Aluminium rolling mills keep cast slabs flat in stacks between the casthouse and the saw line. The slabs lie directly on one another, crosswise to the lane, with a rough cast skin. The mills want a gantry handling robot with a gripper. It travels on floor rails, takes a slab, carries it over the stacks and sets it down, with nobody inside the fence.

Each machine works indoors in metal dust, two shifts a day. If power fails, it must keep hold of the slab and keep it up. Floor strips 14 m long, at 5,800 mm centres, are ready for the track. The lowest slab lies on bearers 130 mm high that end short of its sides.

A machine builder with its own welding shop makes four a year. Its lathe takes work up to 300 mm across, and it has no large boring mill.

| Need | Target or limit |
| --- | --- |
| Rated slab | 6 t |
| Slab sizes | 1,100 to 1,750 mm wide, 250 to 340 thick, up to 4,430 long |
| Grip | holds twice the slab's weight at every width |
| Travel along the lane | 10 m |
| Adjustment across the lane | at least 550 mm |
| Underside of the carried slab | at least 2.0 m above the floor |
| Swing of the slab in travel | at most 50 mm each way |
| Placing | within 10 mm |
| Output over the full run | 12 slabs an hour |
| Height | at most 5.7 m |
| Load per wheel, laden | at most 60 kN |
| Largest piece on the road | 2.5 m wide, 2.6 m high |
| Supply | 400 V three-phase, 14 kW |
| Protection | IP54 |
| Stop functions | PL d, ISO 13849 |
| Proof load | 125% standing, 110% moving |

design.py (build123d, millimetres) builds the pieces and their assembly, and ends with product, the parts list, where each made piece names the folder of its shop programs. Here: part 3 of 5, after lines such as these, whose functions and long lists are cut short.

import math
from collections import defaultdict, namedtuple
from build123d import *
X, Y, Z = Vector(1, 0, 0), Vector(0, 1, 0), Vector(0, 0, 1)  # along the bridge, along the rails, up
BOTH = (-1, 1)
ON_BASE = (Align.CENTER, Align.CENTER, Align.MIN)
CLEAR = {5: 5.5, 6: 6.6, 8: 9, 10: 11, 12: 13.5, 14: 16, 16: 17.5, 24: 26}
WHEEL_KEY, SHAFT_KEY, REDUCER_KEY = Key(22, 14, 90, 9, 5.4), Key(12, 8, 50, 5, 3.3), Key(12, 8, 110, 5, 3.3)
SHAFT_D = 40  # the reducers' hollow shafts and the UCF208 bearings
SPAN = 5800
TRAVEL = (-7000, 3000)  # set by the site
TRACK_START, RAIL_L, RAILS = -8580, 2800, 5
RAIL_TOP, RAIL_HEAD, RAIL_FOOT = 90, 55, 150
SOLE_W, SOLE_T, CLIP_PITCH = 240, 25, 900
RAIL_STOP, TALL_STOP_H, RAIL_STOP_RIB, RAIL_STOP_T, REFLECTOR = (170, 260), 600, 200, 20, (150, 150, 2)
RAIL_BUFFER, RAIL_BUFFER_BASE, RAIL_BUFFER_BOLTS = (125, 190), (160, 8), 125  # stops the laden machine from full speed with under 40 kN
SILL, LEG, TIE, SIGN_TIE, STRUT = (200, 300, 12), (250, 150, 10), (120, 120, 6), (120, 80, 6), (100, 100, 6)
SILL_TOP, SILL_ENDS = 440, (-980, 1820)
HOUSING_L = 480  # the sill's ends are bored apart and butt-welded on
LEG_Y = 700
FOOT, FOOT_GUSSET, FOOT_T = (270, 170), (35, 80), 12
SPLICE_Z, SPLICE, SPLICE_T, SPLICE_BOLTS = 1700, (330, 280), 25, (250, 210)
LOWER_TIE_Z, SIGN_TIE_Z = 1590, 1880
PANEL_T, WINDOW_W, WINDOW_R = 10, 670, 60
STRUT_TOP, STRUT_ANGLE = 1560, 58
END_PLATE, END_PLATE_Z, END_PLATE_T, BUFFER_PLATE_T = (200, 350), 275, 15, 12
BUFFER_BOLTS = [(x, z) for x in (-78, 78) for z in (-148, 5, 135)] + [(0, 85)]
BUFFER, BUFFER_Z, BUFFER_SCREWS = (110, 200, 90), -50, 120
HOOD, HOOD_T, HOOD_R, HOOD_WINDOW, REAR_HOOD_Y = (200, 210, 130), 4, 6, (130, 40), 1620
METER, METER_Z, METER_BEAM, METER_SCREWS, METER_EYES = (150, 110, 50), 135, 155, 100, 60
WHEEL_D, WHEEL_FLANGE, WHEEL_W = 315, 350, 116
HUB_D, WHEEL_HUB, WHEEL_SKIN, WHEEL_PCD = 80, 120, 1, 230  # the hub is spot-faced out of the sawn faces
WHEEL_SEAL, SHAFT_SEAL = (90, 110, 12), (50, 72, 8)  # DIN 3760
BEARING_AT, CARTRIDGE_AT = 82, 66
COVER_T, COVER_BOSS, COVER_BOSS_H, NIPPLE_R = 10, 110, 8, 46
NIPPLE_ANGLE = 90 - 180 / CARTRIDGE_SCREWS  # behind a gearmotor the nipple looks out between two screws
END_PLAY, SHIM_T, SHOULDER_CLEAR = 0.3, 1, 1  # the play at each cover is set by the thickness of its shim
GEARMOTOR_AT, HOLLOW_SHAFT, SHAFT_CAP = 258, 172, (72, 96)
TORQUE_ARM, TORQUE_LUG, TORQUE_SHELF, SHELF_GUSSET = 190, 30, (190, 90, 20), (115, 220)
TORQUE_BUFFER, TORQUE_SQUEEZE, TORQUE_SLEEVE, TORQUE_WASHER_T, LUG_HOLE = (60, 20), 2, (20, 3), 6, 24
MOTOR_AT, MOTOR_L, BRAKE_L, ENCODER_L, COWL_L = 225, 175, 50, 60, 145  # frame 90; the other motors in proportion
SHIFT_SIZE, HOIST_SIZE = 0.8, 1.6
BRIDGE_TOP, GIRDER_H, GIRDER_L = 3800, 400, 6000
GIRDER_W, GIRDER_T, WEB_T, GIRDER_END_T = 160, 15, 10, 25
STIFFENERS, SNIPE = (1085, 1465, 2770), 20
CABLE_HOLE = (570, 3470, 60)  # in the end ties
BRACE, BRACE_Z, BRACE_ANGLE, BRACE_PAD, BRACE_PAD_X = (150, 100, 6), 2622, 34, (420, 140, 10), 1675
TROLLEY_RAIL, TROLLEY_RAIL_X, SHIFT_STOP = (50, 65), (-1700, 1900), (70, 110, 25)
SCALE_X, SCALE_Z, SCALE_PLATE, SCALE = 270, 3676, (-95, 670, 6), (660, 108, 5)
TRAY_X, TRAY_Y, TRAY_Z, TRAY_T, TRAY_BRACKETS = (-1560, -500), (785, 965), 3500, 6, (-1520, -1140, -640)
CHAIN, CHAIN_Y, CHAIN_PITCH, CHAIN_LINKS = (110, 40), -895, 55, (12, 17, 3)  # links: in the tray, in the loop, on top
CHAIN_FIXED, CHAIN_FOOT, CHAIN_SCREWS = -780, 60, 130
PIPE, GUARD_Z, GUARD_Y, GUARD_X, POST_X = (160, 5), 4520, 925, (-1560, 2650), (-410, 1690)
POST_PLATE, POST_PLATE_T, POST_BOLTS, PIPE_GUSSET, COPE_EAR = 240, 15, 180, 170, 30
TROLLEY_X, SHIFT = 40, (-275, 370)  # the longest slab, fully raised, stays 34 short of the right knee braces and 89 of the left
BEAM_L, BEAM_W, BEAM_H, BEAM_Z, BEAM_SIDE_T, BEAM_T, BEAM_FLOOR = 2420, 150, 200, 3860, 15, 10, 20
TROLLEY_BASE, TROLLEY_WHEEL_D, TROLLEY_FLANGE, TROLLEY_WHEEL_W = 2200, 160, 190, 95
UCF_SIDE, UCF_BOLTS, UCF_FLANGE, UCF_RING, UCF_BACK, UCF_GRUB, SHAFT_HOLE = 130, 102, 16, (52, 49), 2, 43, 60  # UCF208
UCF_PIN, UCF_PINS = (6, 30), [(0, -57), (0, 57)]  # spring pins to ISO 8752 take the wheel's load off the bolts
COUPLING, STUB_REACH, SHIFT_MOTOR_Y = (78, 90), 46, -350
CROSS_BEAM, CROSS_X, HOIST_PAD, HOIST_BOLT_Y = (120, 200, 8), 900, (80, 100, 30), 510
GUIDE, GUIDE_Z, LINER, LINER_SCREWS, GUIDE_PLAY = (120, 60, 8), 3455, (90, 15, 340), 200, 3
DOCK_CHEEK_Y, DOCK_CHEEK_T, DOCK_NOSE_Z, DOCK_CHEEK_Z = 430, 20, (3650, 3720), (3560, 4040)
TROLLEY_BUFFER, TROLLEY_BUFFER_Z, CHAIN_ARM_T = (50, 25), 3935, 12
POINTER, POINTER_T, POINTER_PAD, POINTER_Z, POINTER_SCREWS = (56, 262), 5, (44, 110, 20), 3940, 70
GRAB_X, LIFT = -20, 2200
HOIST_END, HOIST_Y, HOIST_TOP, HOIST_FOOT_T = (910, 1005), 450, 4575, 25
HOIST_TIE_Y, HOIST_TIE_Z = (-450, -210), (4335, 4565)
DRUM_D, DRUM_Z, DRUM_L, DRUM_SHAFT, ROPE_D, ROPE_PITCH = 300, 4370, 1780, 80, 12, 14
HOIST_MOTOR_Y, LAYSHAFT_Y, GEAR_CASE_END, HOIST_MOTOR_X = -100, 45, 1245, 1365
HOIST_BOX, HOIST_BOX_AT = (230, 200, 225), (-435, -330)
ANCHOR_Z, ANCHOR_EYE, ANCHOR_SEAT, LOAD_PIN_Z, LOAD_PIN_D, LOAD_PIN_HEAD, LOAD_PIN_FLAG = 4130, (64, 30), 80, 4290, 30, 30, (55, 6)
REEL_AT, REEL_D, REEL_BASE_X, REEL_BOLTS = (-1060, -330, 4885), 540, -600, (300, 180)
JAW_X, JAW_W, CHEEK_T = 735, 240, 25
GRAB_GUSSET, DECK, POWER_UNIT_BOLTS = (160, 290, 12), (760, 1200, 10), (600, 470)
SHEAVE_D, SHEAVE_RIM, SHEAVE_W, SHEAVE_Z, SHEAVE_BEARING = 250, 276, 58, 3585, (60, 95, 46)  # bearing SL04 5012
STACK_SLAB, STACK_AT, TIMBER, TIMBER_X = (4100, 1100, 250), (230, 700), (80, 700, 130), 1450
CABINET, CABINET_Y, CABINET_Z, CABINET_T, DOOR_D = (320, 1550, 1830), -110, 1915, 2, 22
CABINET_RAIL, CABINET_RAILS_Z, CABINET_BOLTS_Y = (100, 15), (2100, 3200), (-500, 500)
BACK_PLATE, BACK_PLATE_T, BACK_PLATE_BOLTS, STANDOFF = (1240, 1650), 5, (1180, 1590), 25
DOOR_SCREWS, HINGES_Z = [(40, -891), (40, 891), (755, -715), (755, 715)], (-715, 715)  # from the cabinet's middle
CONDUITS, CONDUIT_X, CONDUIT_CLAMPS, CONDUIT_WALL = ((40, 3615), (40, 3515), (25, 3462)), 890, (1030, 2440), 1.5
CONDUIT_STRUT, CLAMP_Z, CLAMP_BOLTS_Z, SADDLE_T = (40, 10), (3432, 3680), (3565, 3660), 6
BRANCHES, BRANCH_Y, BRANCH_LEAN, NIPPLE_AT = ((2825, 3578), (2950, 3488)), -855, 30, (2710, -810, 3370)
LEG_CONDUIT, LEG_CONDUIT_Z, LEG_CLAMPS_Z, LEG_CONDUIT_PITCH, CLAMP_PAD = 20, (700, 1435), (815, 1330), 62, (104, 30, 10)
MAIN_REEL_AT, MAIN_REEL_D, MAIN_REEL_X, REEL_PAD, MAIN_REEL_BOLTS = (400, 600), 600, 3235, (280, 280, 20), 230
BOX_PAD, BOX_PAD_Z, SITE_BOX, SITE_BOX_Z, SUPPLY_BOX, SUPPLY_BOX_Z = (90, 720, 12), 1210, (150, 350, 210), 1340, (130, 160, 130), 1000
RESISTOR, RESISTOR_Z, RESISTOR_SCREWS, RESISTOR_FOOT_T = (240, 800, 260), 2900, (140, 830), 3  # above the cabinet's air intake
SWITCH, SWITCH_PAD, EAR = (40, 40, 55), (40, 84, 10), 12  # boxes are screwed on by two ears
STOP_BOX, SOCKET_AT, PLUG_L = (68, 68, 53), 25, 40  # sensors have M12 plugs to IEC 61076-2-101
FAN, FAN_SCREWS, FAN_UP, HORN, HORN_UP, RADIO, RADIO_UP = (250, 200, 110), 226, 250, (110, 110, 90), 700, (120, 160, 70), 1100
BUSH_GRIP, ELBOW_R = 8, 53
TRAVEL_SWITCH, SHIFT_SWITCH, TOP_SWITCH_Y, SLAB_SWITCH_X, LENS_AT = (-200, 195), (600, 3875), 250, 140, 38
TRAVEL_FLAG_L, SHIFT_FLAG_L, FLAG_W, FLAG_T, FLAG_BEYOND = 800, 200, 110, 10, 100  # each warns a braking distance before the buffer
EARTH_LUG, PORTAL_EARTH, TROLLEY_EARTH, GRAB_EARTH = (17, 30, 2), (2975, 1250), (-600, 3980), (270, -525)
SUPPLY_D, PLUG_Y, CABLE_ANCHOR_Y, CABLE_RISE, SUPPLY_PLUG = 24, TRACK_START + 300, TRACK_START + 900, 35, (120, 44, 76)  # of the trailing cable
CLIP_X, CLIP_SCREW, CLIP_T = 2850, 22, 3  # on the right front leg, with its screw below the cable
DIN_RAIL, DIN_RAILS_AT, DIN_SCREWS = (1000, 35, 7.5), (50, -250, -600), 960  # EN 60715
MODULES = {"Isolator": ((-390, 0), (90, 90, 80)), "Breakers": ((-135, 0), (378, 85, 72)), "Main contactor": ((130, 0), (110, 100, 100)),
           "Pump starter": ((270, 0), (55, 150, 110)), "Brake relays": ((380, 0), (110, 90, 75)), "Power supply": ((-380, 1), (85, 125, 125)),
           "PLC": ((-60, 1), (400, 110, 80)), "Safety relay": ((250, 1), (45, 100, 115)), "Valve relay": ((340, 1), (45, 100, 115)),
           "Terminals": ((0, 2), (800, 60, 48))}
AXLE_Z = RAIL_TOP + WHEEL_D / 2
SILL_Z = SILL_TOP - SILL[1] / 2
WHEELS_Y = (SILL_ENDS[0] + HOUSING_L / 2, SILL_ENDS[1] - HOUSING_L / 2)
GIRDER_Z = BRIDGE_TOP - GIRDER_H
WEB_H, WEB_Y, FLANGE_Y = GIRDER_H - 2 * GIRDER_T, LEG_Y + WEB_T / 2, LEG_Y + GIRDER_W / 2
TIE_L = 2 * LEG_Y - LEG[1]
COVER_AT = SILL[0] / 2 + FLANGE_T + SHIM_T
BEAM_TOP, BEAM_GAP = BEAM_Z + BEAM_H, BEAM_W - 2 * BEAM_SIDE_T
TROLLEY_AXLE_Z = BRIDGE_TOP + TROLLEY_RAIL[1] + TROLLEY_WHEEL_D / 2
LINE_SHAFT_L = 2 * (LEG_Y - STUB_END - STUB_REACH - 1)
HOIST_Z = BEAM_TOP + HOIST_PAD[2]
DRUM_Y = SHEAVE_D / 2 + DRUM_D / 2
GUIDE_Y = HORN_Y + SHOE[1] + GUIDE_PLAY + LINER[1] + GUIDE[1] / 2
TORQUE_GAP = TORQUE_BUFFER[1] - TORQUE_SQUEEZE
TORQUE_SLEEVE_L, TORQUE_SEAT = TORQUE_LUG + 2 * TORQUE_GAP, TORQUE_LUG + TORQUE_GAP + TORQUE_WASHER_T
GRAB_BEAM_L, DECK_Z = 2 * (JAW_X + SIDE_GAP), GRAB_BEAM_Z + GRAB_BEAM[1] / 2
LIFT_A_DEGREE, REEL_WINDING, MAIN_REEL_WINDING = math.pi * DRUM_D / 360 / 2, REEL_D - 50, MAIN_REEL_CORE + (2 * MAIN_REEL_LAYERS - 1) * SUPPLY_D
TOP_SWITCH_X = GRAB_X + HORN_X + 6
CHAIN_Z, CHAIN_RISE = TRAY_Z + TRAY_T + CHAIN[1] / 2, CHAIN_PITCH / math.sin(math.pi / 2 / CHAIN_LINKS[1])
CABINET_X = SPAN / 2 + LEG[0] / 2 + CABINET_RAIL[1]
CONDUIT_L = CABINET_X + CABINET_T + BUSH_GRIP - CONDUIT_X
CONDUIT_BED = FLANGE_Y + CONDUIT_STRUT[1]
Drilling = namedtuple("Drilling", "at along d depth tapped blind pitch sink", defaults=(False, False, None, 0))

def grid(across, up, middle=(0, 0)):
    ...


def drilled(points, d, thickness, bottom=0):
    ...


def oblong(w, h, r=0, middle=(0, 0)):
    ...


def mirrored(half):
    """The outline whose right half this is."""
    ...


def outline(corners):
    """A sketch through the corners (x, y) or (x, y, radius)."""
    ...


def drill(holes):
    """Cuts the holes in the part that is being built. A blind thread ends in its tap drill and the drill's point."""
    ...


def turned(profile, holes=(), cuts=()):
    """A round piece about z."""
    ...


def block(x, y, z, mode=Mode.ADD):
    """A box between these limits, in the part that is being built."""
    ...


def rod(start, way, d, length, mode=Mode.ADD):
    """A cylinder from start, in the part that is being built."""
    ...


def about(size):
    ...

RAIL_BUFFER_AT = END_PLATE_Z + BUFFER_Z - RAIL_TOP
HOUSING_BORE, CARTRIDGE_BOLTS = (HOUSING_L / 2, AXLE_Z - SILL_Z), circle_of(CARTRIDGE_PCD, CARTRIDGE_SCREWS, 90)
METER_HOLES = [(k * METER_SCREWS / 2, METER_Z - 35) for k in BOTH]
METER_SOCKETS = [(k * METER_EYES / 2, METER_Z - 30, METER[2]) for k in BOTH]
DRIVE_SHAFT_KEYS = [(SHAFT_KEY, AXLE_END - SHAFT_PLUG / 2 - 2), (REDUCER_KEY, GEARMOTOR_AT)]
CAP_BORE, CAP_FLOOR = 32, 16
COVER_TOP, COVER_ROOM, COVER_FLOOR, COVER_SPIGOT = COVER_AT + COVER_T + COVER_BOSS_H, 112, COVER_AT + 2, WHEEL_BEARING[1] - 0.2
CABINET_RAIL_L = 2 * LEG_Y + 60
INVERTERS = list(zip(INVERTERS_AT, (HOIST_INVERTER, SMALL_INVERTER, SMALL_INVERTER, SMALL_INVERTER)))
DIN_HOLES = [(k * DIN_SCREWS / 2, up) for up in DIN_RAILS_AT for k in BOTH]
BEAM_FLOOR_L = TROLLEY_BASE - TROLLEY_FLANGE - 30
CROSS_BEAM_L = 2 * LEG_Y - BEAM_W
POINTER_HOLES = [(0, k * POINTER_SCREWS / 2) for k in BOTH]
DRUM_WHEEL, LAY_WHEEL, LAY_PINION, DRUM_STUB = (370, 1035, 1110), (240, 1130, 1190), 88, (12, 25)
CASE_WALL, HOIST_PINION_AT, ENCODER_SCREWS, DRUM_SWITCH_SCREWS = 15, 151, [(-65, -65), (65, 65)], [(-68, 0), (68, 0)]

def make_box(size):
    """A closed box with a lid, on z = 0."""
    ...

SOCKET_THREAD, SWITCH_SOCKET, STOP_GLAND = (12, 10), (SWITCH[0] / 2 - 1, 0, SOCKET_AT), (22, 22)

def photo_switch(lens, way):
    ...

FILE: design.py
def make_flag_switch():
    """Looks along its pad, down on to the flags."""
    return photo_switch((0, SWITCH[1] / 2, LENS_AT), Y)


def make_terminal_box(name, size, body=make_box):
    """With a gland for each cable that ends on it."""
    inverse, limits = PLACES[name][0].inverse(), (size[0] / 2, size[1] / 2, size[2] / 2)
    with BuildPart() as box:
        add(body(size))
        for cable in lay_cables():
            for (_, point, way), out in ((cable["through"][0], 1), (cable["through"][-1], -1)):
                gland = Plane(inverse * Location(Plane(point, z_dir=Vector(way) * out)))
                if all(abs(v) < limit + 0.5 for v, limit in zip(gland.origin - Z * limits[2], limits)):
                    rod(gland.origin - gland.z_dir * 2, gland.z_dir, cable["d"] + 6, 14)
                    rod(gland.origin, gland.z_dir, cable["d"], 12, Mode.SUBTRACT)
    return box.part


def make_main_switch_handle():
    with BuildPart() as handle:
        rod((0, 0, 0), Z, 56, 8)
        extrude(outline(oblong(14, 64, 5)), amount=26)
        rod((-7, 20, 17), X, 8, 14, Mode.SUBTRACT)  # for a padlock
    return handle.part


def make_earth_lug():
    """Its barrel lies along x."""
    d, length, t = EARTH_LUG
    with BuildPart() as lug:
        rod((0, 0, 0), Z, d, t)
        block((0, length / 2 + 2), about(6), (0, t))
        rod((length / 2, 0, 4.5), X, 8, length / 2)
        rod((0, 0, 0), Z, CLEAR[8], t, Mode.SUBTRACT)
    return lug.part


def make_grommet():
    """About the middle of the plate that it sits in."""
    d = CABLE_HOLE[2]
    half = [(d, WEB_T / 2), (d + 8, WEB_T / 2), (d + 8, WEB_T / 2 + 3, 1), (d - 12, WEB_T / 2 + 3, 2)]
    return turned([*half, *[(d, -z, *edge) for d, z, *edge in reversed(half)]])


def make_cable_anchor():
    """Clamps the trailing cable, along y, against the reel's pull."""
    with BuildPart() as anchor:
        extrude(Plane.XZ * outline(mirrored([(70, 0), (70, 8), (30, 8), (30, 40, 10)])), amount=60, both=True)
        block(about(SUPPLY_D), about(120), (0, SUPPLY_D / 2), Mode.SUBTRACT)
        rod((0, -60, SUPPLY_D / 2), Y, SUPPLY_D, 120, Mode.SUBTRACT)
    return anchor.part


def make_stop_box():
    with BuildPart() as box:
        add(make_box(STOP_BOX))
        rod((STOP_BOX[0] / 2 - 1, 0, STOP_BOX[2] / 2), X, *STOP_GLAND)
    return box.part


def make_horn():
    with BuildPart() as horn:
        add(make_box(HORN))
        with Locations((0, 0, HORN[2] / 2)):
            Cone(10, HORN[0] / 2 - 8, HORN[2] / 2, align=ON_BASE, mode=Mode.SUBTRACT)
    return horn.part


def make_filter_fan():
    """Its flange lies on z = 0, with the louvred filter above and the fan below; the rotor is drawn at rest."""
    side, d, depth = FAN
    with BuildPart() as fan:
        extrude(outline(oblong(side, side, 8)), amount=4)
        extrude(outline(oblong(d + 10, d + 10, 8)), amount=22)
        rod((0, 0, 0), -Z, d, depth)
        rod((0, 0, 18), -Z, d - 6, depth + 18, Mode.SUBTRACT)
        with Locations((0, 0, 20)), GridLocations(1, 16, 1, 12):
            Box(d - 10, 9, 4, mode=Mode.SUBTRACT)
        rod((0, 0, -depth), Z, 70, 60)
        block(about(d - 4), about(8), (-depth, 4 - depth))
        with Locations((0, 0, 35 - depth)), PolarLocations(60, 5):
            Box(64, 44, 2, rotation=(35, 0, 0))
        drill(drilled(grid(FAN_SCREWS, FAN_SCREWS), CLEAR[5], 4))
    return fan.part


def make_stop_button():
    return turned([(0, 0), (29, 0), (29, 20), (40, 20), (40, 39, 6), (0, 39)])


def make_distance_meter():
    """It looks along z, either way."""
    w, h, depth = METER
    with BuildPart() as meter:
        extrude(outline(oblong(w, h, 8, (0, METER_Z))), amount=depth)
        for x, y in METER_HOLES:
            rod((x, y, 0), Z, 6, 12, Mode.SUBTRACT)
        for point in METER_SOCKETS:
            rod(point, Z, *SOCKET_THREAD)
            for z in (0, depth - 3):
                rod((point[0], METER_BEAM, z), Z, 32, 3, Mode.SUBTRACT)
    return meter.part


def make_din_rail():
    length, w, h = DIN_RAIL
    half = [(w / 2 - 4, 0), (w / 2 - 4, h - 1), (w / 2, h - 1), (w / 2, h), (w / 2 - 5, h), (w / 2 - 5, 1)]
    with BuildPart() as rail:
        extrude(Plane.YZ * outline(mirrored(half)), amount=length / 2, both=True)
        drill(drilled([(k * DIN_SCREWS / 2, 0) for k in BOTH], CLEAR[5], 1))
    return rail.part


def make_module(name):
    """A device that hooks over both lips of a DIN rail, with a row of terminals above and below."""
    w, h, depth = MODULES[name][1]
    lip, top = DIN_RAIL[1] / 2, DIN_RAIL[2]
    half = [(lip, top), (lip, top - 1), (lip - 0.6, top - 1), (lip + 1, 3), (h / 2, 3), (h / 2, 0.65 * depth), (h / 4, 0.65 * depth), (h / 4, depth)]
    with BuildPart() as module:
        extrude(Plane.YZ * outline(mirrored(half)), amount=w / 2, both=True)
        with Locations((0, 0, 0.65 * depth)), GridLocations(w / min(w // 18, 12), 0.75 * h, min(w // 18, 12), 2):
            Box(8, 8, 10, mode=Mode.SUBTRACT)
    return module.part


def clamp_body(pipes, limits, width, bolts):
    """A saddle along x that presses pipes (d, x) on to z = 0."""
    top = max(d for d, _ in pipes) + SADDLE_T
    with BuildPart() as saddle:
        block(limits, about(width), (1, top))
        for d, x in pipes:
            rod((x, -width / 2, d / 2), Y, d, width, Mode.SUBTRACT)
            block((x - d / 2, x + d / 2), about(width), (0, d / 2), Mode.SUBTRACT)
        drill(drilled([(x, 0) for x in bolts], CLEAR[8], top))
    return saddle.part


def make_conduit_clamp():
    return clamp_body(CONDUITS, CLAMP_Z, 30, CLAMP_BOLTS_Z)


def make_twin_clamp():
    return clamp_body([(LEG_CONDUIT, k * LEG_CONDUIT_PITCH / 2) for k in BOTH], about(CLAMP_PAD[0]), 20, [0])


def make_cable_clip():
    """Holds a cable of 10 along x, clear of the leg."""
    up = -SENSOR_ENTRY[0] - LEG_Y - LEG[1] / 2 - CLAMP_PAD[2]
    with BuildPart() as clip:
        block(about(16), (-CLIP_SCREW - 9, 2), (0, CLIP_T))
        block(about(16), about(4), (0, up))
        rod((-8, 0, up), X, 16, 16)
        rod((-8, 0, up), X, 10, 16, Mode.SUBTRACT)
        drill(drilled([(0, -CLIP_SCREW)], CLEAR[8], CLIP_T))
    return clip.part


def make_conduit_bush(d):
    """Pushed over a conduit's end at z = 0, so that the cut edge cannot chafe the cables."""
    tight, bore = 0.975 * d, d - 2 * CONDUIT_WALL
    return turned([(tight, -BUSH_GRIP, 0.5), (d + 5, -BUSH_GRIP), (d + 5, 2, 1), (bore, 2, 1), (bore, 0), (tight, 0)])


HUB_L = 14  # of the cabinet's threaded conduit entries


def make_conduit_nipple(length):
    """Along -x from the cabinet's back."""
    with BuildPart() as nipple:
        rod((HUB_L, 0, 0), -X, 25, length + HUB_L)
        rod((0, 0, 0), -X, 34, 14)
        rod((HUB_L, 0, 0), -X, 20, length + HUB_L, Mode.SUBTRACT)
    return nipple.part


def make_conduit_body(length):
    """The same with a pull box at its end, whose outlet looks up."""
    with BuildPart() as body:
        extrude(Plane.XZ * outline(oblong(min(length + 5, 150), 44, 14, (25 - length + min(length + 5, 150) / 2 - 50, 0))), amount=19, both=True)
        add(make_conduit_nipple(length))
        rod((-length, 0, 0), Z, 32, 70)
        for d, mode in ((28, Mode.ADD), (22, Mode.SUBTRACT)):
            with BuildSketch(Plane.YZ.offset(ELBOW_R - length)):
                Circle(d / 2)
            revolve(axis=Axis((ELBOW_R - length, 0, ELBOW_R), Y), revolution_arc=90, mode=mode)
        rod((-length, 0, ELBOW_R - 1), Z, 24, 70, Mode.SUBTRACT)
        rod((0, 0, 0), -X, 20, length - ELBOW_R + 1, Mode.SUBTRACT)
    return body.part


GLANDS = [(SPAN / 2 + 200, y) for y in (-780, -720, -660, -600, 440, 520, 360, 280)]  # in the cabinet's floor
THREADED_ENTRIES = [*[(BRANCH_Y, z) for _, z in BRANCHES], NIPPLE_AT[1:]]
SENSOR_ENTRY = (-810, 3300)
BACK_PLATE_AT = (CABINET_X + STANDOFF, CABINET_Y, CABINET_Z + CABINET[2] / 2)
FAN_AT = (CABINET_X + CABINET[0] / 2, CABINET_Y + CABINET[1] / 2, CABINET_Z + FAN_UP)  # in the rear wall
HORN_AT, RADIO_AT = [(*FAN_AT[:2], CABINET_Z + up) for up in (HORN_UP, RADIO_UP)]
RIVET_NUTS = [*[(x, FAN_AT[1], z) for x, z in grid(FAN_SCREWS, FAN_SCREWS, FAN_AT[::2])],
              *[(x, y, z + k * (size[1] + EAR) / 2) for (x, y, z), size in ((HORN_AT, HORN), (RADIO_AT, RADIO)) for k in BOTH]]
CABINET_STUD, DOOR_STUD, STUD_L = (CABINET_X + 250, 200, CABINET_Z + CABINET_T), (690, 0), 16  # for the earth wires
DOOR_HOLES = [(CABINET_Y + side * y, BACK_PLATE_AT[2] + z) for side in BOTH for y, z in DOOR_SCREWS]


def make_cabinet():
    """In its true place, open toward +x. The filter mat behind the hood's slots and the seals of the entries are left out."""
    depth, w, h = CABINET
    x0, x1, y0, y1, z0, z1, t = CABINET_X, CABINET_X + depth, CABINET_Y - w / 2, CABINET_Y + w / 2, CABINET_Z, CABINET_Z + h, CABINET_T
    with BuildPart() as cabinet:
        block((x0, x1), (y0, y1), (z0, z1))
        block((x0 + 30, x1 - 5), (y0, y1), (z1, z1 + 80))  # vent hood
        block((x0 + t, x1 - 10), (y0 + t, y1 - t), (z0 + t, z1 - t), Mode.SUBTRACT)
        block((x0 + 30 + t, x1 - 5 - t), (y0 + t, y1 - t), (z1, z1 + 80 - t), Mode.SUBTRACT)
        block((x1 - 10, x1), (y0 + 40, y1 - 40), (z0 + 40, z1 - 40), Mode.SUBTRACT)
        block((x0 + 60, x1 - 60), (y0 + 100, y1 - 100), (z1 - t, z1), Mode.SUBTRACT)
        with Locations((x0 + 30, CABINET_Y, z1 + 40)), GridLocations(1, 30, 1, 40):  # air outlet
            Box(3 * t, 10, 50, mode=Mode.SUBTRACT)
        rod(FAN_AT, -Y, FAN[1] + 2, t, Mode.SUBTRACT)
        for point in (HORN_AT, RADIO_AT):
            rod(point, -Y, 12, t, Mode.SUBTRACT)
        for point in RIVET_NUTS:
            rod(point, -Y, 10, 10)
            rod(point, -Y, 5, 10, Mode.SUBTRACT)
        for side, y in ((-1, y0), (1, y1)):  # lifting lugs
            rod((x0 + depth / 2 - 10, y, z1 + 55), side * Y, 56, 12)
        drill([Drilling((x1, y, z), (-1, 0, 0), 6, 10) for y, z in DOOR_HOLES])
        for y, z in grid(*BACK_PLATE_BOLTS, BACK_PLATE_AT[1:]):
            rod((x0, y, z), X, 25, STANDOFF)
            rod((x0 + 4, y, z), X, 10, STANDOFF, Mode.SUBTRACT)
        for y, z in THREADED_ENTRIES:
            rod((x0, y, z), X, 36, HUB_L)
            rod((x0, y, z), X, 25, HUB_L, Mode.SUBTRACT)
        for d, z in CONDUITS:
            rod((x0, -CONDUIT_BED - d / 2, z), X, d + 1, t, Mode.SUBTRACT)
        rod((x0 - 20, *SENSOR_ENTRY), X, 26, 22)
        rod((x0 - 20, *SENSOR_ENTRY), X, 14, 22, Mode.SUBTRACT)
        for x, y in GLANDS:
            rod((x, y, z0 + t), -Z, 38, 30)
            rod((x, y, z0 + t), -Z, 24, 30, Mode.SUBTRACT)
        rod(CABINET_STUD, Z, 8, STUD_L)
        drill([Drilling((x0, y, z), (1, 0, 0), CLEAR[12], t) for y in CABINET_BOLTS_Y for z in CABINET_RAILS_Z])
    return cabinet.part


def make_cabinet_door():
    """From the cabinet's middle along x, its rim on z = 0."""
    w, h = CABINET[1] / 2, CABINET[2]
    with BuildPart() as door:
        block((3, w - 6), about(h - 16), (0, DOOR_D))
        block((5, w - 8), about(h - 20), (0, DOOR_D - CABINET_T), Mode.SUBTRACT)
        for x, y in DOOR_SCREWS:
            rod((x, y, 0), Z, 16, DOOR_D)
            rod((x, y, 0), Z, CLEAR[6], DOOR_D, Mode.SUBTRACT)
        rod((*DOOR_STUD, DOOR_D - CABINET_T), -Z, 8, STUD_L)
        for y in HINGES_Z:
            rod((w - 100, y - 70, DOOR_D + 12), Y, 30, 140)
    return door.part


# The work

def make_slab(size):
    with BuildPart() as slab:
        Box(*size, align=ON_BASE)
        fillet(slab.edges(), 15)
    return slab.part


def make_timber():
    with BuildPart() as timber:
        Box(*TIMBER, align=ON_BASE)
    return timber.part


# Putting it together: every copy gets its place, its body, its joins and its step in the order of assembly

PLACES, BODIES, JOINS = defaultdict(list), defaultdict(list), []
JOINTS, COUPLES, LOOPS, STOPS, DRIVES = [], [], [], [], []
SIDES, ENDS = {-1: "left", 1: "right"}, {-1: "front", 1: "rear"}


def at(origin, x=X, z=Z):
    return Location(Plane(origin, x_dir=x, z_dir=z))


def upright(origin, normal):
    """For a piece that lies on its own z = 0 and is stood up, its y pointing up."""
    return at(origin, Z.cross(normal), normal)


def edgewise(corner, u, v, thickness):
    """For a rib whose x and y run along u and v, with its thickness to both sides of the corner."""
    return at(Vector(corner) - u.cross(v) * thickness / 2, u, u.cross(v))


EARTH_PADS = {"portal": at((PORTAL_EARTH[0], LEG_Y - LEG[1] / 2, PORTAL_EARTH[1]), Z, -Y), "trolley": at((TROLLEY_EARTH[0], BEAM_W / 2 - LEG_Y, TROLLEY_EARTH[1]), Z, Y),
              "grab": at((GRAB_X + GRAB_EARTH[0], GRAB_EARTH[1], DECK_Z + DECK[2]), -X)}
RESISTOR_SEAT, CLIP_SEAT = upright((SPAN / 2, LEG_Y + LEG[1] / 2, RESISTOR_Z), Y), upright((CLIP_X, -LEG_Y - LEG[1] / 2, SENSOR_ENTRY[1]), -Y)
SHIFT_STOPS = {-1: "Shift stop", 1: "Long shift stop"}


def lifted(place, z):
    return place * Pos(0, 0, z)


def seated(shaft, key, d, z):
    return shaft * at((d / 2 - key.shaft, 0, z), Z, X)


def normal(place):
    return Plane(place).z_dir


def numbers(vector):
    return [round(v, 4) + 0.0 for v in vector]

class Stage:
    """A sub-assembly, step by step. Its copies belong to its body unless a step names another."""

    def __init__(self, name, body):
        self.name, self.body, self.steps = name, body, []

    def add(self, piece, place, body=None, **joins):
        PLACES[piece].append(place)
        name = f"{piece}-{len(PLACES[piece])}"
        BODIES[body or self.body].append(name)
        self.join(name, **joins)
        return name

    def join(self, name, **joins):
        JOINS.extend([name, other, kind] for kind, others in joins.items() for other in others)

    def step(self, names, way=Z, travel=400, path=None):
        self.steps.append({"put": names, "path": [numbers(move) for move in path]} if path else {"put": names, "from": numbers(way), "travel": travel})
        return names

    def put(self, piece, place, way=Z, travel=400, body=None, path=None, **joins):
        return self.step([self.add(piece, place, body, **joins)], way, travel, path)[0]

    def screw(self, piece, place, points, z, body=None, travel=70, aside=None):
        """Screws, bolts or nuts at these points of the piece that lies at place, bearing on its height z."""
        return self.step([self.add(piece, place * Pos(x, y, z), body) for x, y in points], normal(place), travel, aside and [normal(place) * travel, aside])

    def box(self, piece, place, size, travel=100):
        name = self.put(piece, place, normal(place), travel)
        self.screw("Cap screw M5x10, nylon patch", place, [(0, k * (size[1] + EAR) / 2) for k in BOTH], 4, travel=20)
        return name

    def switch(self, piece, pad):
        place = lifted(pad, SWITCH_PAD[2])
        self.box(piece, place, SWITCH)
        self.put("Sensor plug", place * at(SWITCH_SOCKET, Y, X), Plane(place).x_dir, 20)

    def earth(self, pad, seat):
        """A pad whose face is left bare, the earth wire's lug, and a screw that holds nothing else."""
        self.put("Earth pad", pad, normal(pad), 60, weld=[seat])
        self.put("Earth lug", lifted(pad, CLAMP_PAD[2]), normal(pad), 30)
        self.screw("Cap screw M8x10, thread lock", pad, [(0, 0)], CLAMP_PAD[2] + EARTH_LUG[2], travel=30)

    def bush(self, conduit, d, end):
        self.put(f"Conduit bush {d}", end, normal(end), 12, press=[conduit])

    def fit(self, group, way=Z, travel=400, path=None):
        self.steps.append({"group": group.name, "steps": group.steps})
        self.step(["@" + group.name], way, travel, path)


def hinge(name, on, place, axis, **more):
    JOINTS.append({"name": name, "type": "hinge", "on": on, "moves": name, "at": numbers(place.position), "axis": numbers(axis), **more})


def rolls_on(wheel, copy, axis_name, rail):
    COUPLES.append({"follows": wheel, "drive": axis_name, "between": [copy, rail], "friction": True})


def motor_parts(stage, kind, flange, size, rotor):
    """Frame, stator, rotor and brake of a brake motor; the rotor is a body of its own."""
    hinge(rotor, stage.body, flange, normal(flange))
    return [stage.add(f"{kind} motor", flange), stage.add(f"{kind} stator", flange), stage.add(f"{kind} rotor", flange, rotor),
            stage.add(f"{kind} brake", lifted(flange, size * MOTOR_L))]


def gearmotor(stage, kind, case, size, turn, output, axle, ratio):
    """All parts of a gearmotor whose hollow shaft belongs to the body axle."""
    flange = lifted(case, size * MOTOR_AT) * Rot(0, 0, turn)
    parts = [stage.add(f"{kind} gear case", case), stage.add(f"{kind} output shaft", output, axle), *motor_parts(stage, kind, flange, size, f"{axle} rotor"),
             stage.add(f"{kind} fan cowl", lifted(flange, size * MOTOR_L)), stage.add(f"{kind} encoder", lifted(flange, size * (MOTOR_L + COWL_L - 2 - ENCODER_L)))]
    COUPLES.append({"follows": f"{axle} rotor", "drive": axle, "ratio": ratio, "between": [parts[4], parts[1]], "unit": True})
    return parts


def fit_torque_arm(stage, lug, fit_drive):
    """The reducer's lug, whose upper face is at lug, floats between two rubber buffers, so that the reducer follows its shaft."""
    way = normal(lug)
    stage.put("Torque washer", lifted(lug, -TORQUE_SEAT), way, 60)
    stage.put("Torque buffer", lifted(lug, -TORQUE_LUG - TORQUE_GAP / 2), way, 60)
    fit_drive()
    stage.put("Torque sleeve", lug * at((0, 0, -TORQUE_LUG - TORQUE_GAP), Z, X), way, 80)
    stage.put("Torque buffer", lifted(lug, TORQUE_GAP / 2), way, 40)
    stage.put("Torque washer", lifted(lug, TORQUE_GAP), way, 40)
    stage.screw("Bolt M12x100, thread lock", lug, [(0, 0)], TORQUE_GAP + TORQUE_WASHER_T, travel=110)


def rail_at(side, y):
    return f"Rail-{RAILS * (side > 0) + int((y - TRACK_START) // RAIL_L) + 1}"


def lay_track(site):
    reach = END_PLATE_T + BUFFER_PLATE_T + BUFFER[2] + RAIL_BUFFER[1]
    for side in BOTH:
        x, laid = side * SPAN / 2, []
        for k in range(RAILS):
            laid.append(site.put("Rail", at((x, TRACK_START + (k + 0.5) * RAIL_L, 0)), weld=laid[-1:]))
        for end, sill_end, limit in zip(BOTH, SILL_ENDS, TRAVEL):
            y, flag_y = sill_end + end * reach + limit, TRAVEL_SWITCH[0] + limit + end * (FLAG_BEYOND - TRAVEL_FLAG_L / 2)
            stop = site.put("Tall rail stop" if end == side else "Rail stop", upright((x, y, RAIL_TOP), end * Y), weld=[rail_at(side, y)])
            site.put("Rail stop rib", edgewise((x, y + end * RAIL_STOP_T, RAIL_TOP), end * Y, Z, RAIL_STOP_T), weld=[rail_at(side, y), stop])
            face = upright((x, y, RAIL_TOP + RAIL_BUFFER_AT), -end * Y)
            site.put("Rail buffer", face, -end * Y, 100)
            site.screw("Bolt M12x25, thread lock", face, grid(RAIL_BUFFER_BOLTS, RAIL_BUFFER_BOLTS), RAIL_BUFFER_BASE[1])
            if end == side:
                site.put("Reflector", upright((x, y, SILL_TOP + METER_BEAM), -end * Y), -end * Y, 50, glue=[stop])
            if side > 0:
                site.put("Travel flag", at((x + SOLE_W / 2 - 12 + FLAG_W / 2, flag_y, SOLE_T)), weld=[rail_at(side, flag_y)])


def fit_travel_wheel(frame, side, end, centre):
    """Wheel and axle are pressed together aside, and go in from below between two bearing cartridges; the front wheel is driven."""
    body, out, driven = f"{SIDES[side]} {ENDS[end]} wheel", side * X, end < 0
    kind, place = "Drive" if driven else "Idler", at(centre, Z, side * X)
    wheel_set = Stage(f"{body} set", body)
    wheel = wheel_set.put("Travel wheel", place)
    hinge(body, "portal", place, X)
    rolls_on(body, wheel, "travel", rail_at(side, centre[1]))
    group = Stage(f"{body}'s axle", body)
    axle = group.put(f"{kind} axle", place, press=[wheel])
    group.put("Wheel key", seated(place, WHEEL_KEY, HUB_D, 0), travel=40)
    if driven:
        plug = Stage(f"{body}'s drive shaft", body)
        plug.put("Drive shaft", place, press=[axle])
        for name, (key, z) in zip(("Shaft key", "Reducer key"), DRIVE_SHAFT_KEYS):
            plug.put(name, seated(place, key, SHAFT_D, z), travel=40)
        group.fit(plug, out, 100)
    wheel_set.fit(group, -out, 450)
    frame.fit(wheel_set, -Z)
    for k in BOTH:
        face, way = at(centre, k * Y, k * X), k * X
        frame.put("Wheel spacer", lifted(face, WHEEL_W / 2), way, 320, body)
        housing = Stage(f"{body}'s {SIDES[k]} cartridge", "portal")
        cartridge = housing.put(f"{kind} cartridge", face)
        housing.put("Wheel seal", lifted(face, CARTRIDGE_AT), -way, 40, press=[cartridge])
        frame.fit(housing, way, 320)
        frame.step([frame.add("Wheel bearing outer ring", lifted(face, BEARING_AT)),
                    frame.add("Wheel bearing inner ring", lifted(face, BEARING_AT), body, press=[axle])], way, 320)
        frame.put("Cover shim", lifted(face, COVER_AT - SHIM_T), way, 320)
        through = driven and k == side
        lid = Stage(f"{body}'s {SIDES[k]} cover", "portal")
        cover = lid.put("Shaft cover" if through else f"{kind} bearing cover", face)
        if through:
            lid.put("Shaft seal", lifted(face, COVER_TOP - SHAFT_SEAL[2]), way, 40, press=[cover])
        lid.screw("Angled grease nipple" if through else "Grease nipple", face * Rot(0, 0, NIPPLE_ANGLE), [(NIPPLE_R * through, 0)], COVER_TOP, travel=30)
        frame.fit(lid, way, 320)
        frame.screw("Cap screw M12x40, thread lock", face, CARTRIDGE_BOLTS, COVER_AT + COVER_T)
    if driven:
        case = at(Vector(centre) + out * GEARMOTOR_AT)
        parts = gearmotor(frame, "Travel", case, 1, 0 if side > 0 else -90, lifted(place, GEARMOTOR_AT), body, TRAVEL_RATIO)
        fit_torque_arm(frame, case * Pos(0, TORQUE_ARM), lambda: frame.step(parts, out, 300))
        cap = lifted(place, GEARMOTOR_AT + HOLLOW_SHAFT / 2)
        frame.put("Shaft cap", cap, out, 100, body)
        frame.screw("Cap screw M16x45, thread lock", cap, [(0, 0)], CAP_FLOOR, body, 150)
        DRIVES.append({"joint": "travel", "by": [parts[3], parts[4]], "rated": 2890, "peak": 4630, "speed": 488, "brake": True})


def build_lower_frame(side):
    """Sill, lower legs and panel, welded with both wheel housings on mandrels, and painted; then all that is screwed to them."""
    frame, x, out = Stage(f"{SIDES[side]} end frame", "portal"), side * SPAN / 2, side * X
    sill = frame.put("Sill", at((x, SILL_ENDS[0] + HOUSING_L, SILL_Z), Y))
    housings, legs, buffer_faces = [], [], []
    for end, y, sill_end in zip(BOTH, WHEELS_Y, SILL_ENDS):
        housings.append(frame.put("Wheel housing", at((x, y - HOUSING_L / 2, SILL_Z), Y), end * Y, weld=[sill]))
        face = upright((x, sill_end, END_PLATE_Z), end * Y)
        frame.put("Sill end plate", face, end * Y, weld=housings[-1:])
        buffer_faces.append(lifted(face, END_PLATE_T))
    for end, seat in zip(BOTH, (housings[0], sill)):
        y = end * LEG_Y
        foot = frame.put("Foot plate", at((x, y, SILL_TOP)), weld=[seat])
        for k in BOTH:
            frame.put("Foot gusset", edgewise((x + k * SILL[0] / 2, y, SILL_TOP), k * X, -Z, FOOT_T), k * X, weld=[seat, foot])
        legs.append(frame.put("Lower leg", at((x, y, SILL_TOP + FOOT_T), Z, Y), weld=[foot]))
        frame.put("Splice plate", at((x, y, SPLICE_Z - SPLICE_T)), weld=legs[-1:])
    tie = frame.put("Lower tie", at((x, -TIE_L / 2, LOWER_TIE_Z), Y, out), out, weld=legs)
    panel = frame.put("Lower panel", upright((x - PANEL_T / 2, 0, SILL_TOP), X), out, weld=[*legs, tie, sill])
    slope = math.radians(STRUT_ANGLE)
    frame.put("Rear strut", at((x, LEG_Y + LEG[1] / 2, STRUT_TOP), (0, math.cos(slope), -math.sin(slope)), -X), out, weld=[legs[1], housings[1]])
    root = Vector(x + side * SILL[0] / 2, WHEELS_Y[0] + TORQUE_ARM, AXLE_Z - TORQUE_SEAT)
    shelf = frame.put("Torque shelf", at(root - Z * TORQUE_SHELF[2], out), out, weld=housings[:1])
    frame.put("Shelf gusset", edgewise(root, out, Z, FOOT_T), out, weld=[housings[0], shelf])
    conduit_face = upright((x, -LEG_Y - LEG[1] / 2, 0), -Y) if side > 0 else upright((x - LEG[0] / 2, -LEG_Y, 0), -X)
    for z in LEG_CLAMPS_Z:
        frame.put("Clamp pad", conduit_face * Pos(0, z), normal(conduit_face), weld=legs[:1])
    hoods = [("Front hood", SILL_ENDS[0], housings[0]), ("Rear hood", REAR_HOOD_Y, housings[1])][side > 0:]
    for name, y, seat in hoods:
        place = upright((x, y, SILL_TOP), Y)
        frame.put(name, place, weld=[seat])
        frame.put("Distance meter", lifted(place, HOOD_T), path=[Y * (HOOD[2] + 5), X * 400])
        frame.screw("Cap screw M6x12, thread lock", place * Rot(0, 180, 0), METER_HOLES, 0, travel=30)
        frame.screw("Sensor plug", place, [point[:2] for point in METER_SOCKETS], HOOD_T + METER[2], travel=90, aside=X * 400)
    if side > 0:
        reel, boxes = upright((x + PANEL_T / 2, *MAIN_REEL_AT), X), upright((x + LEG[0] / 2, LEG_Y, 0), X)
        switch = upright((x + SILL[0] / 2, *TRAVEL_SWITCH), X)
        frame.put("Reel pad", reel, X, weld=[panel])
        frame.put("Box pad", boxes * Pos(0, BOX_PAD_Z), X, weld=legs[1:])
        frame.put("Switch pad", switch, X, weld=[sill])
        frame.earth(EARTH_PADS["portal"], legs[1])
        frame.switch("Flag switch", switch * Rot(0, 0, 180))
        frame.box("Junction box", boxes * Pos(0, SITE_BOX_Z, BOX_PAD[2]), SITE_BOX)
        main = boxes * Pos(0, SUPPLY_BOX_Z, BOX_PAD[2])
        frame.step([frame.add("Main switch", main), frame.add("Main switch handle", lifted(main, SUPPLY_BOX[2]))], X, 100)
        frame.screw("Cap screw M5x10, nylon patch", main, [(0, k * (SUPPLY_BOX[1] + EAR) / 2) for k in BOTH], 4, travel=20)
        spool = upright((MAIN_REEL_X, *MAIN_REEL_AT), X)
        frame.step([frame.add("Supply reel stand", lifted(reel, REEL_PAD[2])), frame.add("Supply reel", spool, "supply reel")], X)
        for k in BOTH:
            frame.screw("Bolt M12x30, thread lock", reel, [(k * MAIN_REEL_BOLTS / 2, up * MAIN_REEL_BOLTS / 2) for up in BOTH], REEL_PAD[2] + 12, travel=160, aside=k * Y * 400)
        hinge("supply reel", "portal", spool, X)
    bed, way = lifted(conduit_face, CLAMP_PAD[2]), normal(conduit_face)
    conduits = [frame.put("Leg conduit", bed * at((k * LEG_CONDUIT_PITCH / 2, LEG_CONDUIT_Z[0], LEG_CONDUIT / 2), Y), way, 60) for k in BOTH]
    for k, conduit in zip(BOTH, conduits):
        for end, z in zip(BOTH, LEG_CONDUIT_Z):
            frame.bush(conduit, LEG_CONDUIT, bed * at((k * LEG_CONDUIT_PITCH / 2, z, LEG_CONDUIT / 2), X, end * Y))
    for z in LEG_CLAMPS_Z:
        frame.put("Twin clamp", bed * Pos(0, z), way, 60, clamp=conduits)
        frame.screw("Cap screw M8x35, thread lock", bed, [(0, z)], LEG_CONDUIT + SADDLE_T)
    for end, y in zip(BOTH, WHEELS_Y):
        fit_travel_wheel(frame, side, end, (x, y, AXLE_Z))
    for end, face, limit in zip(BOTH, buffer_faces, TRAVEL):
        group = Stage(f"{SIDES[side]} {ENDS[end]} buffer", "portal")
        group.put("Buffer plate", face)
        buffer = group.put("Buffer", face * Pos(0, BUFFER_Z, BUFFER_PLATE_T), end * Y)
        group.screw("Bolt M12x30, thread lock", face * Rot(0, 180, 0), [(0, BUFFER_Z + k * BUFFER_SCREWS / 2) for k in BOTH], 0)
        frame.fit(group, end * Y)
        frame.screw("Bolt M12x25, thread lock", face, BUFFER_BOLTS, BUFFER_PLATE_T)
        STOPS.append({"joint": "travel", "at": limit, "between": [buffer, f"Rail buffer-{len(PLACES['Buffer'])}"]})
    station = at((x + side * TIE[0] / 2, 0, LOWER_TIE_Z), Z, out)
    frame.step([frame.add("Emergency stop box", station), frame.add("Emergency stop button", lifted(station, STOP_BOX[2]))], out)
    frame.screw("Cap screw M5x10, nylon patch", station, [(0, k * (STOP_BOX[1] + EAR) / 2) for k in BOTH], 4, travel=20)
    return frame


def build_upper_frame(side):
    frame, x, out = Stage(f"{SIDES[side]} upper frame", "portal"), side * SPAN / 2, side * X
    legs = [frame.put("Upper leg", at((x, end * LEG_Y, SPLICE_Z + SPLICE_T), Z, Y), out) for end in BOTH]
    ties = [frame.put("Sign tie" if side < 0 else "Upper tie", at((x, -TIE_L / 2, SIGN_TIE_Z), Y), out, weld=legs),
            frame.put("Head tie", at((x, -TIE_L / 2, GIRDER_Z - TIE[1] / 2), Y), out, weld=legs)]
    frame.put("Upper panel", upright((x - PANEL_T / 2, 0, SIGN_TIE_Z + SIGN_TIE[1] / 2), X), out, weld=legs + ties)
    for end, leg in zip(BOTH, legs):
        frame.put("Splice plate", at((x, end * LEG_Y, SPLICE_Z)), -Z, weld=[leg])
    if side > 0:
        for z in CABINET_RAILS_Z:
            frame.put("Cabinet rail", at((CABINET_X - CABINET_RAIL[1] / 2, -CABINET_RAIL_L / 2, z), Y, X), X, weld=legs)
        for point in grid(*RESISTOR_SCREWS):
            frame.put("Clamp pad", RESISTOR_SEAT * Pos(*point) * Rot(0, 0, 90), Y, weld=legs[1:])
        frame.put("Clamp pad", CLIP_SEAT * Pos(0, -CLIP_SCREW), -Y, weld=legs[:1])
    return frame, legs, ties[1]


def build_girder(end):
    girder, y, out = Stage(f"{ENDS[end]} girder", "portal"), end * LEG_Y, end * Y
    bottom = girder.put("Girder flange", at((-GIRDER_L / 2, y, GIRDER_Z + GIRDER_T / 2)))
    web = girder.put("Girder web", at((-GIRDER_L / 2, y, GIRDER_Z + GIRDER_H / 2)), weld=[bottom])
    top = girder.put("Girder flange", at((-GIRDER_L / 2, y, BRIDGE_TOP - GIRDER_T / 2)), weld=[web])
    rail = girder.put("Trolley rail", at((TROLLEY_RAIL_X[0], y, BRIDGE_TOP + TROLLEY_RAIL[1] / 2)), weld=[top])
    for side, limit in zip(BOTH, SHIFT):
        girder.put("Girder end plate", upright((side * GIRDER_L / 2, y, GIRDER_Z + GIRDER_H / 2), side * X), side * X, weld=[bottom, web, top])
        for x in STIFFENERS:
            girder.put("Stiffener", edgewise((side * x, end * WEB_Y, GIRDER_Z + GIRDER_T), out, Z, WEB_T), out, weld=[bottom, web, top])
        reach = TROLLEY_X + side * (BEAM_L / 2 + TROLLEY_BUFFER[1]) + limit
        girder.put(SHIFT_STOPS[side], edgewise((reach, y, BRIDGE_TOP + TROLLEY_RAIL[1]), side * X, Z, SHIFT_STOP[2]), weld=[rail])
    for x in POST_X:
        shelf = girder.put("Post shelf", at((x, end * GUARD_Y, BRIDGE_TOP - GIRDER_T), end * X), out, weld=[top])
        girder.put("Post bracket", edgewise((x, end * WEB_Y, BRIDGE_TOP - GIRDER_T), out, -Z, GIRDER_T), out, weld=[web, top, shelf])
    if end < 0:
        girder.put("Scale plate", upright((0, SCALE_PLATE[2] - FLANGE_Y, GIRDER_Z + GIRDER_T), -Y), out, weld=[bottom, top])
        brackets = [girder.put("Tray bracket", edgewise((x, -WEB_Y, GIRDER_Z + GIRDER_T), out, Z, WEB_T), out, weld=[bottom, web]) for x in TRAY_BRACKETS]
        girder.put("Chain tray", at((0, 0, TRAY_Z)), out, weld=brackets)
        for x in CONDUIT_CLAMPS:
            girder.put("Conduit strut", at((x, -FLANGE_Y - CONDUIT_STRUT[1] / 2, GIRDER_Z), Z, -Y), out, weld=[bottom, top])
    else:
        for limit in SHIFT:
            girder.put("Shift flag", at((SHIFT_SWITCH[0] + limit, FLANGE_Y - 25 + FLAG_W / 2, BRIDGE_TOP)), weld=[top])
    return girder, bottom, web


def build_bridge():
    """Girders, upper legs and knee braces: one weldment, which the splices part from the end frames for shipping."""
    bridge, girders = Stage("bridge", "portal"), []
    for end in BOTH:
        girder, *parts = build_girder(end)
        bridge.fit(girder, end * Y)
        girders.append(parts)
    slope = math.radians(BRACE_ANGLE)
    for side in BOTH:
        tie = bridge.put("End tie", upright((side * SPAN / 2 - WEB_T / 2, 0, GIRDER_Z), X), -side * X, weld=[web for _, web in girders])
        frame, legs, head = build_upper_frame(side)
        bridge.fit(frame, -Z)
        bridge.join(tie, weld=[head])
        for end, leg, (flange, _) in zip(BOTH, legs, girders):
            bridge.join(leg, weld=[flange])
            foot = (side * (SPAN - LEG[0]) / 2, end * LEG_Y, BRACE_Z)
            pad = bridge.put("Brace pad", Pos(side * BRACE_PAD_X, end * LEG_Y, GIRDER_Z - BRACE_PAD[2]), -Z, 100, weld=[flange])
            bridge.put("Knee brace", at(foot, (-side * math.cos(slope), 0, math.sin(slope)), side * Y), end * Y, weld=[leg, pad])
    return bridge


def fit_trolley_wheel(trolley, side, end, walls, couplings):
    """The wheel from below first; then the inner spacer and bearing, and its stub axle through it from outside."""
    body, centre = "trolley axle" if side > 0 else f"{ENDS[end]} trolley idler", (TROLLEY_X + side * TROLLEY_BASE / 2, end * LEG_Y, TROLLEY_AXLE_Z)
    place = at(centre, Z, end * Y)
    wheel = trolley.put("Trolley wheel", lifted(place, -TROLLEY_WHEEL_W / 2), -Z, body=body)
    stub = Stage(f"{SIDES[side]} {ENDS[end]} stub axle", body)
    axle = stub.put("Drive stub" if side > 0 else "Idler stub", place)
    stub.put("Shaft key", seated(place, SHAFT_KEY, SHAFT_D, 0), travel=40)

    def bearing(way):
        face = lifted(at(centre, Z, way), BEAM_W / 2)
        trolley.put("Trolley spacer", lifted(face, (TROLLEY_WHEEL_W - BEAM_W) / 2), way, 120, body)
        housing, _ = trolley.step([trolley.add("Flange bearing", face), trolley.add("Flange bearing ring", face, body)], way, 100)
        trolley.screw("Bolt M14x30, thread lock", face, grid(UCF_BOLTS, UCF_BOLTS), UCF_FLANGE, travel=100, aside=Z * 400)
        trolley.step([trolley.add("Spring pin", face * Pos(x, y, UCF_FLANGE), press=[housing, walls[way.Y]]) for x, y in UCF_PINS], way, 40)
        return face * at((0, 0, UCF_GRUB), Y, X)

    grubs = [bearing(-end * Y)]
    yield
    trolley.fit(stub, end * Y, 350)
    for grub in [*grubs, bearing(end * Y)]:
        trolley.screw("Set screw M8x6, thread lock", grub, [(0, 0)], UCF_RING[0] / 2, body, 15)
    if side > 0:
        trolley.join(couplings[end], clamp=[axle])
    if side < 0 or end < 0:
        hinge(body, "trolley", place, Y)
        rolls_on(body, wheel, "side shift", f"Trolley rail-{1 + (end > 0)}")
    yield


def build_trolley():
    trolley, inner_sides, outer_sides, tops, walls = Stage("trolley", "trolley"), [], [], [], {}
    for end in BOTH:
        y, beam = end * LEG_Y, Stage(f"{ENDS[end]} trolley beam", "trolley")
        sides = {k: beam.add("Beam side", upright((TROLLEY_X, y + k * (BEAM_W - BEAM_SIDE_T) / 2 + BEAM_SIDE_T / 2, BEAM_Z), -Y)) for k in BOTH}
        beam.step([sides[-1]], -Y)
        beam.put("Beam floor", at((TROLLEY_X - BEAM_FLOOR_L / 2, y, BEAM_Z + BEAM_FLOOR + BEAM_T / 2)), Y, weld=sides.values())
        tops.append(beam.put("Beam top", at((TROLLEY_X - BEAM_L / 2, y, BEAM_TOP - BEAM_T / 2)), Y, weld=sides.values()))
        beam.step([sides[1]], Y)
        for side in BOTH:
            beam.put("Beam end", upright((TROLLEY_X + side * (BEAM_L / 2 - BEAM_T), y, BEAM_Z + BEAM_FLOOR), side * X), side * X, weld=[*sides.values(), tops[-1]])
        trolley.fit(beam, end * Y)
        inner_sides.append(sides[-end])
        outer_sides.append(sides[end])
        walls[end] = sides
    crosses = []
    for side in BOTH:
        x = GRAB_X + side * CROSS_X
        crosses.append(trolley.put("Cross beam", at((x, -CROSS_BEAM_L / 2, BEAM_Z + BEAM_H / 2), Y), weld=inner_sides))
        for end in BOTH:
            trolley.put("Hoist pad", at((x, end * HOIST_BOLT_Y - HOIST_PAD[1] / 2, BEAM_TOP + HOIST_PAD[2] / 2), Y), weld=crosses[-1:])
            trolley.put("Dock guide", at((x, end * GUIDE_Y, GUIDE_Z), Z, -end * Y), -Z, weld=crosses[-1:])
            trolley.put("Dock cheek", edgewise((x + side * CROSS_BEAM[0] / 2, end * DOCK_CHEEK_Y, 0), side * X, Z, DOCK_CHEEK_T), side * X, weld=crosses[-1:])
    trolley.put("Shift torque arm", upright((GRAB_X + CROSS_X + CROSS_BEAM[0] / 2, SHIFT_MOTOR_Y + TORQUE_SHELF[2] / 2, TROLLEY_AXLE_Z), -Y), X, weld=crosses[1:])
    trolley.put("Chain arm", at((0, 0, BEAM_TOP)), weld=tops[:1])
    pointer = upright((TROLLEY_X, -LEG_Y - BEAM_W / 2, POINTER_Z), -Y)
    trolley.put("Pointer pad", pointer, -Y, weld=outer_sides[:1])
    switches = (upright((SHIFT_SWITCH[0], LEG_Y + BEAM_W / 2, SHIFT_SWITCH[1]), Y) * Rot(0, 0, 180), at((TOP_SWITCH_X, TOP_SWITCH_Y, BEAM_Z), -X, -Z))
    for place, seat in zip(switches, (outer_sides[1], crosses[1])):
        trolley.put("Switch pad", place, normal(place), weld=[seat])
    trolley.earth(EARTH_PADS["trolley"], inner_sides[0])
    for piece, place in zip(("Flag switch", "Limit switch"), switches):
        trolley.switch(piece, place)
    trolley.put("Pointer", lifted(pointer, POINTER_PAD[2]), -Y)
    trolley.screw("Cap screw M8x16, thread lock", pointer, POINTER_HOLES, POINTER_PAD[2] + POINTER_T)
    for end in BOTH:
        for side, limit in zip(BOTH, SHIFT):
            buffer = trolley.put("Trolley buffer", upright((TROLLEY_X + side * BEAM_L / 2, end * LEG_Y, TROLLEY_BUFFER_Z), side * X), side * X, 50)
            STOPS.append({"joint": "side shift", "at": limit, "between": [buffer, f"{SHIFT_STOPS[side]}-{1 + (end > 0)}"]})

    couplings = {}
    wheels = [fit_trolley_wheel(trolley, side, end, walls[end], couplings) for side in BOTH for end in BOTH]
    for wheel in wheels:
        next(wheel)
    drive, axle = Stage("shift drive", "trolley"), at((TROLLEY_X + TROLLEY_BASE / 2, 0, TROLLEY_AXLE_Z), Z, Y)
    shaft = drive.put("Line shaft", axle, body="trolley axle")
    drive.put("Reducer key", seated(axle, REDUCER_KEY, SHAFT_D, SHIFT_MOTOR_Y), travel=40, body="trolley axle")
    output = lifted(axle, SHIFT_MOTOR_Y)
    case = at(output.position, -Y, X)
    parts = drive.step(gearmotor(drive, "Shift", case, SHIFT_SIZE, 0, output, "trolley axle", SHIFT_RATIO), -Y)
    for end in BOTH:
        couplings[end] = drive.put("Coupling", lifted(at(axle.position, Z, end * Y), (LINE_SHAFT_L + 1 - COUPLING[1]) / 2), end * Y, 100, "trolley axle", clamp=[shaft])
    fit_torque_arm(trolley, case * Pos(0, SHIFT_SIZE * TORQUE_ARM), lambda: trolley.fit(drive, X))
    for wheel in wheels:
        next(wheel)
    DRIVES.append({"joint": "side shift", "by": [parts[3], parts[4]], "rated": 3480, "peak": 5500, "speed": 96, "brake": True})
    fit_hoist(trolley)
    return trolley


def fit_hoist(trolley):
    hoist, drum = Pos(GRAB_X, 0, 0), upright((GRAB_X, DRUM_Y, DRUM_Z), X)
    layshaft, flange = upright((GRAB_X, LAYSHAFT_Y, DRUM_Z), X), at((GRAB_X + HOIST_MOTOR_X, HOIST_MOTOR_Y, DRUM_Z), Z, X)
    unit = Stage("hoist", "trolley")
    unit.step([unit.add("Hoist frame", hoist), unit.add("Hoist gear case", hoist), unit.add("Hoist drum", drum, "drum"), unit.add("Hoist layshaft", layshaft, "layshaft"),
               *motor_parts(unit, "Hoist", flange, HOIST_SIZE, "hoist rotor"), *[unit.add("Rope anchor", hoist * Pos(side * JAW_X, -SHEAVE_D / 2, ANCHOR_Z)) for side in BOTH]])
    encoder, switch = lifted(flange, HOIST_SIZE * (MOTOR_L + BRAKE_L)), upright((GRAB_X - HOIST_END[1], DRUM_Y, DRUM_Z), -X)
    unit.put("Hoist encoder", encoder, X)
    unit.screw("Cap screw M5x10, nylon patch", encoder, ENCODER_SCREWS, 4, travel=20)
    unit.put("Drum limit switch", switch, -X)
    unit.screw("Cap screw M6x30, thread lock", switch, DRUM_SWITCH_SCREWS, 15)
    unit.box("Hoist terminal box", hoist * at((*HOIST_BOX_AT, HOIST_TIE_Z[0]), Y, -Z), HOIST_BOX)
    for side in BOTH:
        pin = hoist * upright((side * (JAW_X - ANCHOR_SEAT / 2), -SHEAVE_D / 2, LOAD_PIN_Z), -side * X)
        unit.put("Load pin", pin, -side * X, ANCHOR_SEAT + 10)
        unit.screw("Cap screw M8x16, thread lock", pin, [(0, LOAD_PIN_FLAG[0])], LOAD_PIN_FLAG[1], travel=30)
    trolley.fit(unit)
    trolley.screw("Bolt M24x50, thread lock", hoist, grid(2 * CROSS_X, 2 * HOIST_BOLT_Y), HOIST_Z + HOIST_FOOT_T)
    hinge("drum", "trolley", drum, X, range=[0, round(LIFT / LIFT_A_DEGREE)])
    hinge("layshaft", "trolley", layshaft, X)
    last_stage = DRUM_WHEEL[0] / LAY_PINION
    COUPLES.extend([{"follows": "layshaft", "drive": "drum", "ratio": -last_stage, "between": ["Hoist layshaft-1", "Hoist drum-1"], "unit": True},
                    {"follows": "hoist rotor", "drive": "layshaft", "ratio": -HOIST_RATIO / last_stage, "between": ["Hoist rotor-1", "Hoist layshaft-1"], "unit": True}])
    reel = hoist * Pos(*REEL_AT)
    trolley.step([trolley.add("Grab reel stand", reel), trolley.add("Grab reel", upright(reel.position, X), "grab reel")])
    hinge("grab reel", "trolley", reel, X)
    trolley.screw("Bolt M12x30, thread lock", hoist, grid(*REEL_BOLTS, (REEL_BASE_X, REEL_AT[1])), HOIST_TIE_Z[1] + 12, travel=50)


def build_guard():
    guard, (left, right) = Stage("guard frame", "portal"), GUARD_X
    front = guard.put("Front pipe", at((left, -GUARD_Y, GUARD_Z)))
    crosses = [guard.put("Cross pipe", at((x, -side * GUARD_Y, GUARD_Z), side * Y), weld=[front]) for side, x in zip(BOTH, GUARD_X)]
    rears = [guard.put(name, at((x, GUARD_Y, GUARD_Z), -X), weld=[cross]) for name, x, cross in zip(("Left rear pipe", "Right rear pipe"), (POST_X[0], right), crosses)]
    for side, x, rear in zip(BOTH, POST_X, rears):
        for end, pipe in zip(BOTH, (front, rear)):
            foot = at((x, end * GUARD_Y, BRIDGE_TOP))
            post = guard.put("Front post" if end < 0 else "Rear post", foot * at((0, 0, POST_PLATE_T), Z, X if end < 0 else side * Y), -Z, weld=[pipe])
            guard.put("Post plate", foot, -Z, weld=[post])
            corner = (x + side * PIPE[0] / 2, end * GUARD_Y, GUARD_Z - PIPE[0] / 2)
            guard.put("Pipe gusset", edgewise(corner, side * X, -Z, WEB_T), side * X - Z, weld=[post, pipe])
    return guard


def fit_cabinet(site, conduits):
    site.put("Cabinet", Pos(), X)
    site.screw("Bolt M12x16, thread lock", upright((CABINET_X, 0, 0), X), [(y, z) for y in CABINET_BOLTS_Y for z in CABINET_RAILS_Z], CABINET_T, travel=400)
    for conduit, (d, z) in zip(conduits, CONDUITS):
        for side, x in zip(BOTH, (CONDUIT_X, CONDUIT_X + CONDUIT_L)):
            site.bush(conduit, d, upright((x, -CONDUIT_BED - d / 2, z), side * X))
    site.box("Horn", upright(HORN_AT, Y), HORN)
    site.box("Radio receiver", upright(RADIO_AT, Y), RADIO)
    fan = upright(FAN_AT, Y)
    site.put("Filter fan", fan, Y, 150)
    site.screw("Cap screw M5x10, nylon patch", fan, grid(FAN_SCREWS, FAN_SCREWS), 4, travel=30)
    back, panel = upright(BACK_PLATE_AT, X), Stage("control panel", "portal")
    panel.put("Back plate", back)
    face = lifted(back, BACK_PLATE_T)
    for name, (middle, size) in zip(("Hoist inverter", "Travel inverter", "Travel inverter", "Shift inverter"), INVERTERS):
        panel.box(name, face * Pos(*middle), size)
    rails = [panel.put("DIN rail", face * Pos(0, up), X, 50) for up in DIN_RAILS_AT]
    panel.screw("Cap screw M5x10, nylon patch", face, DIN_HOLES, 1, travel=20)
    for name, ((across, row), _) in MODULES.items():
        panel.put(name, face * Pos(across, DIN_RAILS_AT[row]), X, 50, snap=[rails[row]])
    site.fit(panel, X)
    site.screw("Bolt M10x20, thread lock", face, grid(*BACK_PLATE_BOLTS), 0, travel=400)
    for name, (y, z), lean in zip(("Long conduit body", "Short conduit body", "Conduit nipple"), THREADED_ENTRIES, (0, BRANCH_LEAN, 0)):
        site.put(name, Pos(CABINET_X, y, z) * Rot(lean, 0, 0), -X, 40)
    doors = (CABINET_X + CABINET[0], *BACK_PLATE_AT[1:])
    for side in BOTH:
        door = at(doors, side * Y, X)
        site.put("Cabinet door", door, X)
        site.screw("Cap screw M6x30", door, DOOR_SCREWS, DOOR_D)


def chain_links():
    """Body and place of each link, from the fixed end. The lower run stays in its tray."""
    lower, loop, upper = CHAIN_LINKS
    pivot = Vector(CHAIN_FIXED, CHAIN_Y, CHAIN_Z)
    for k, slope in enumerate([0] * lower + [180 * (k + 0.5) / loop for k in range(loop)] + [180] * upper):
        place = Pos(pivot) * Rot(0, 180 + slope, 0)
        yield "portal" if k <= lower else f"chain link {k + 1}", place
        pivot = (place * Pos(CHAIN_PITCH, 0, 0)).position
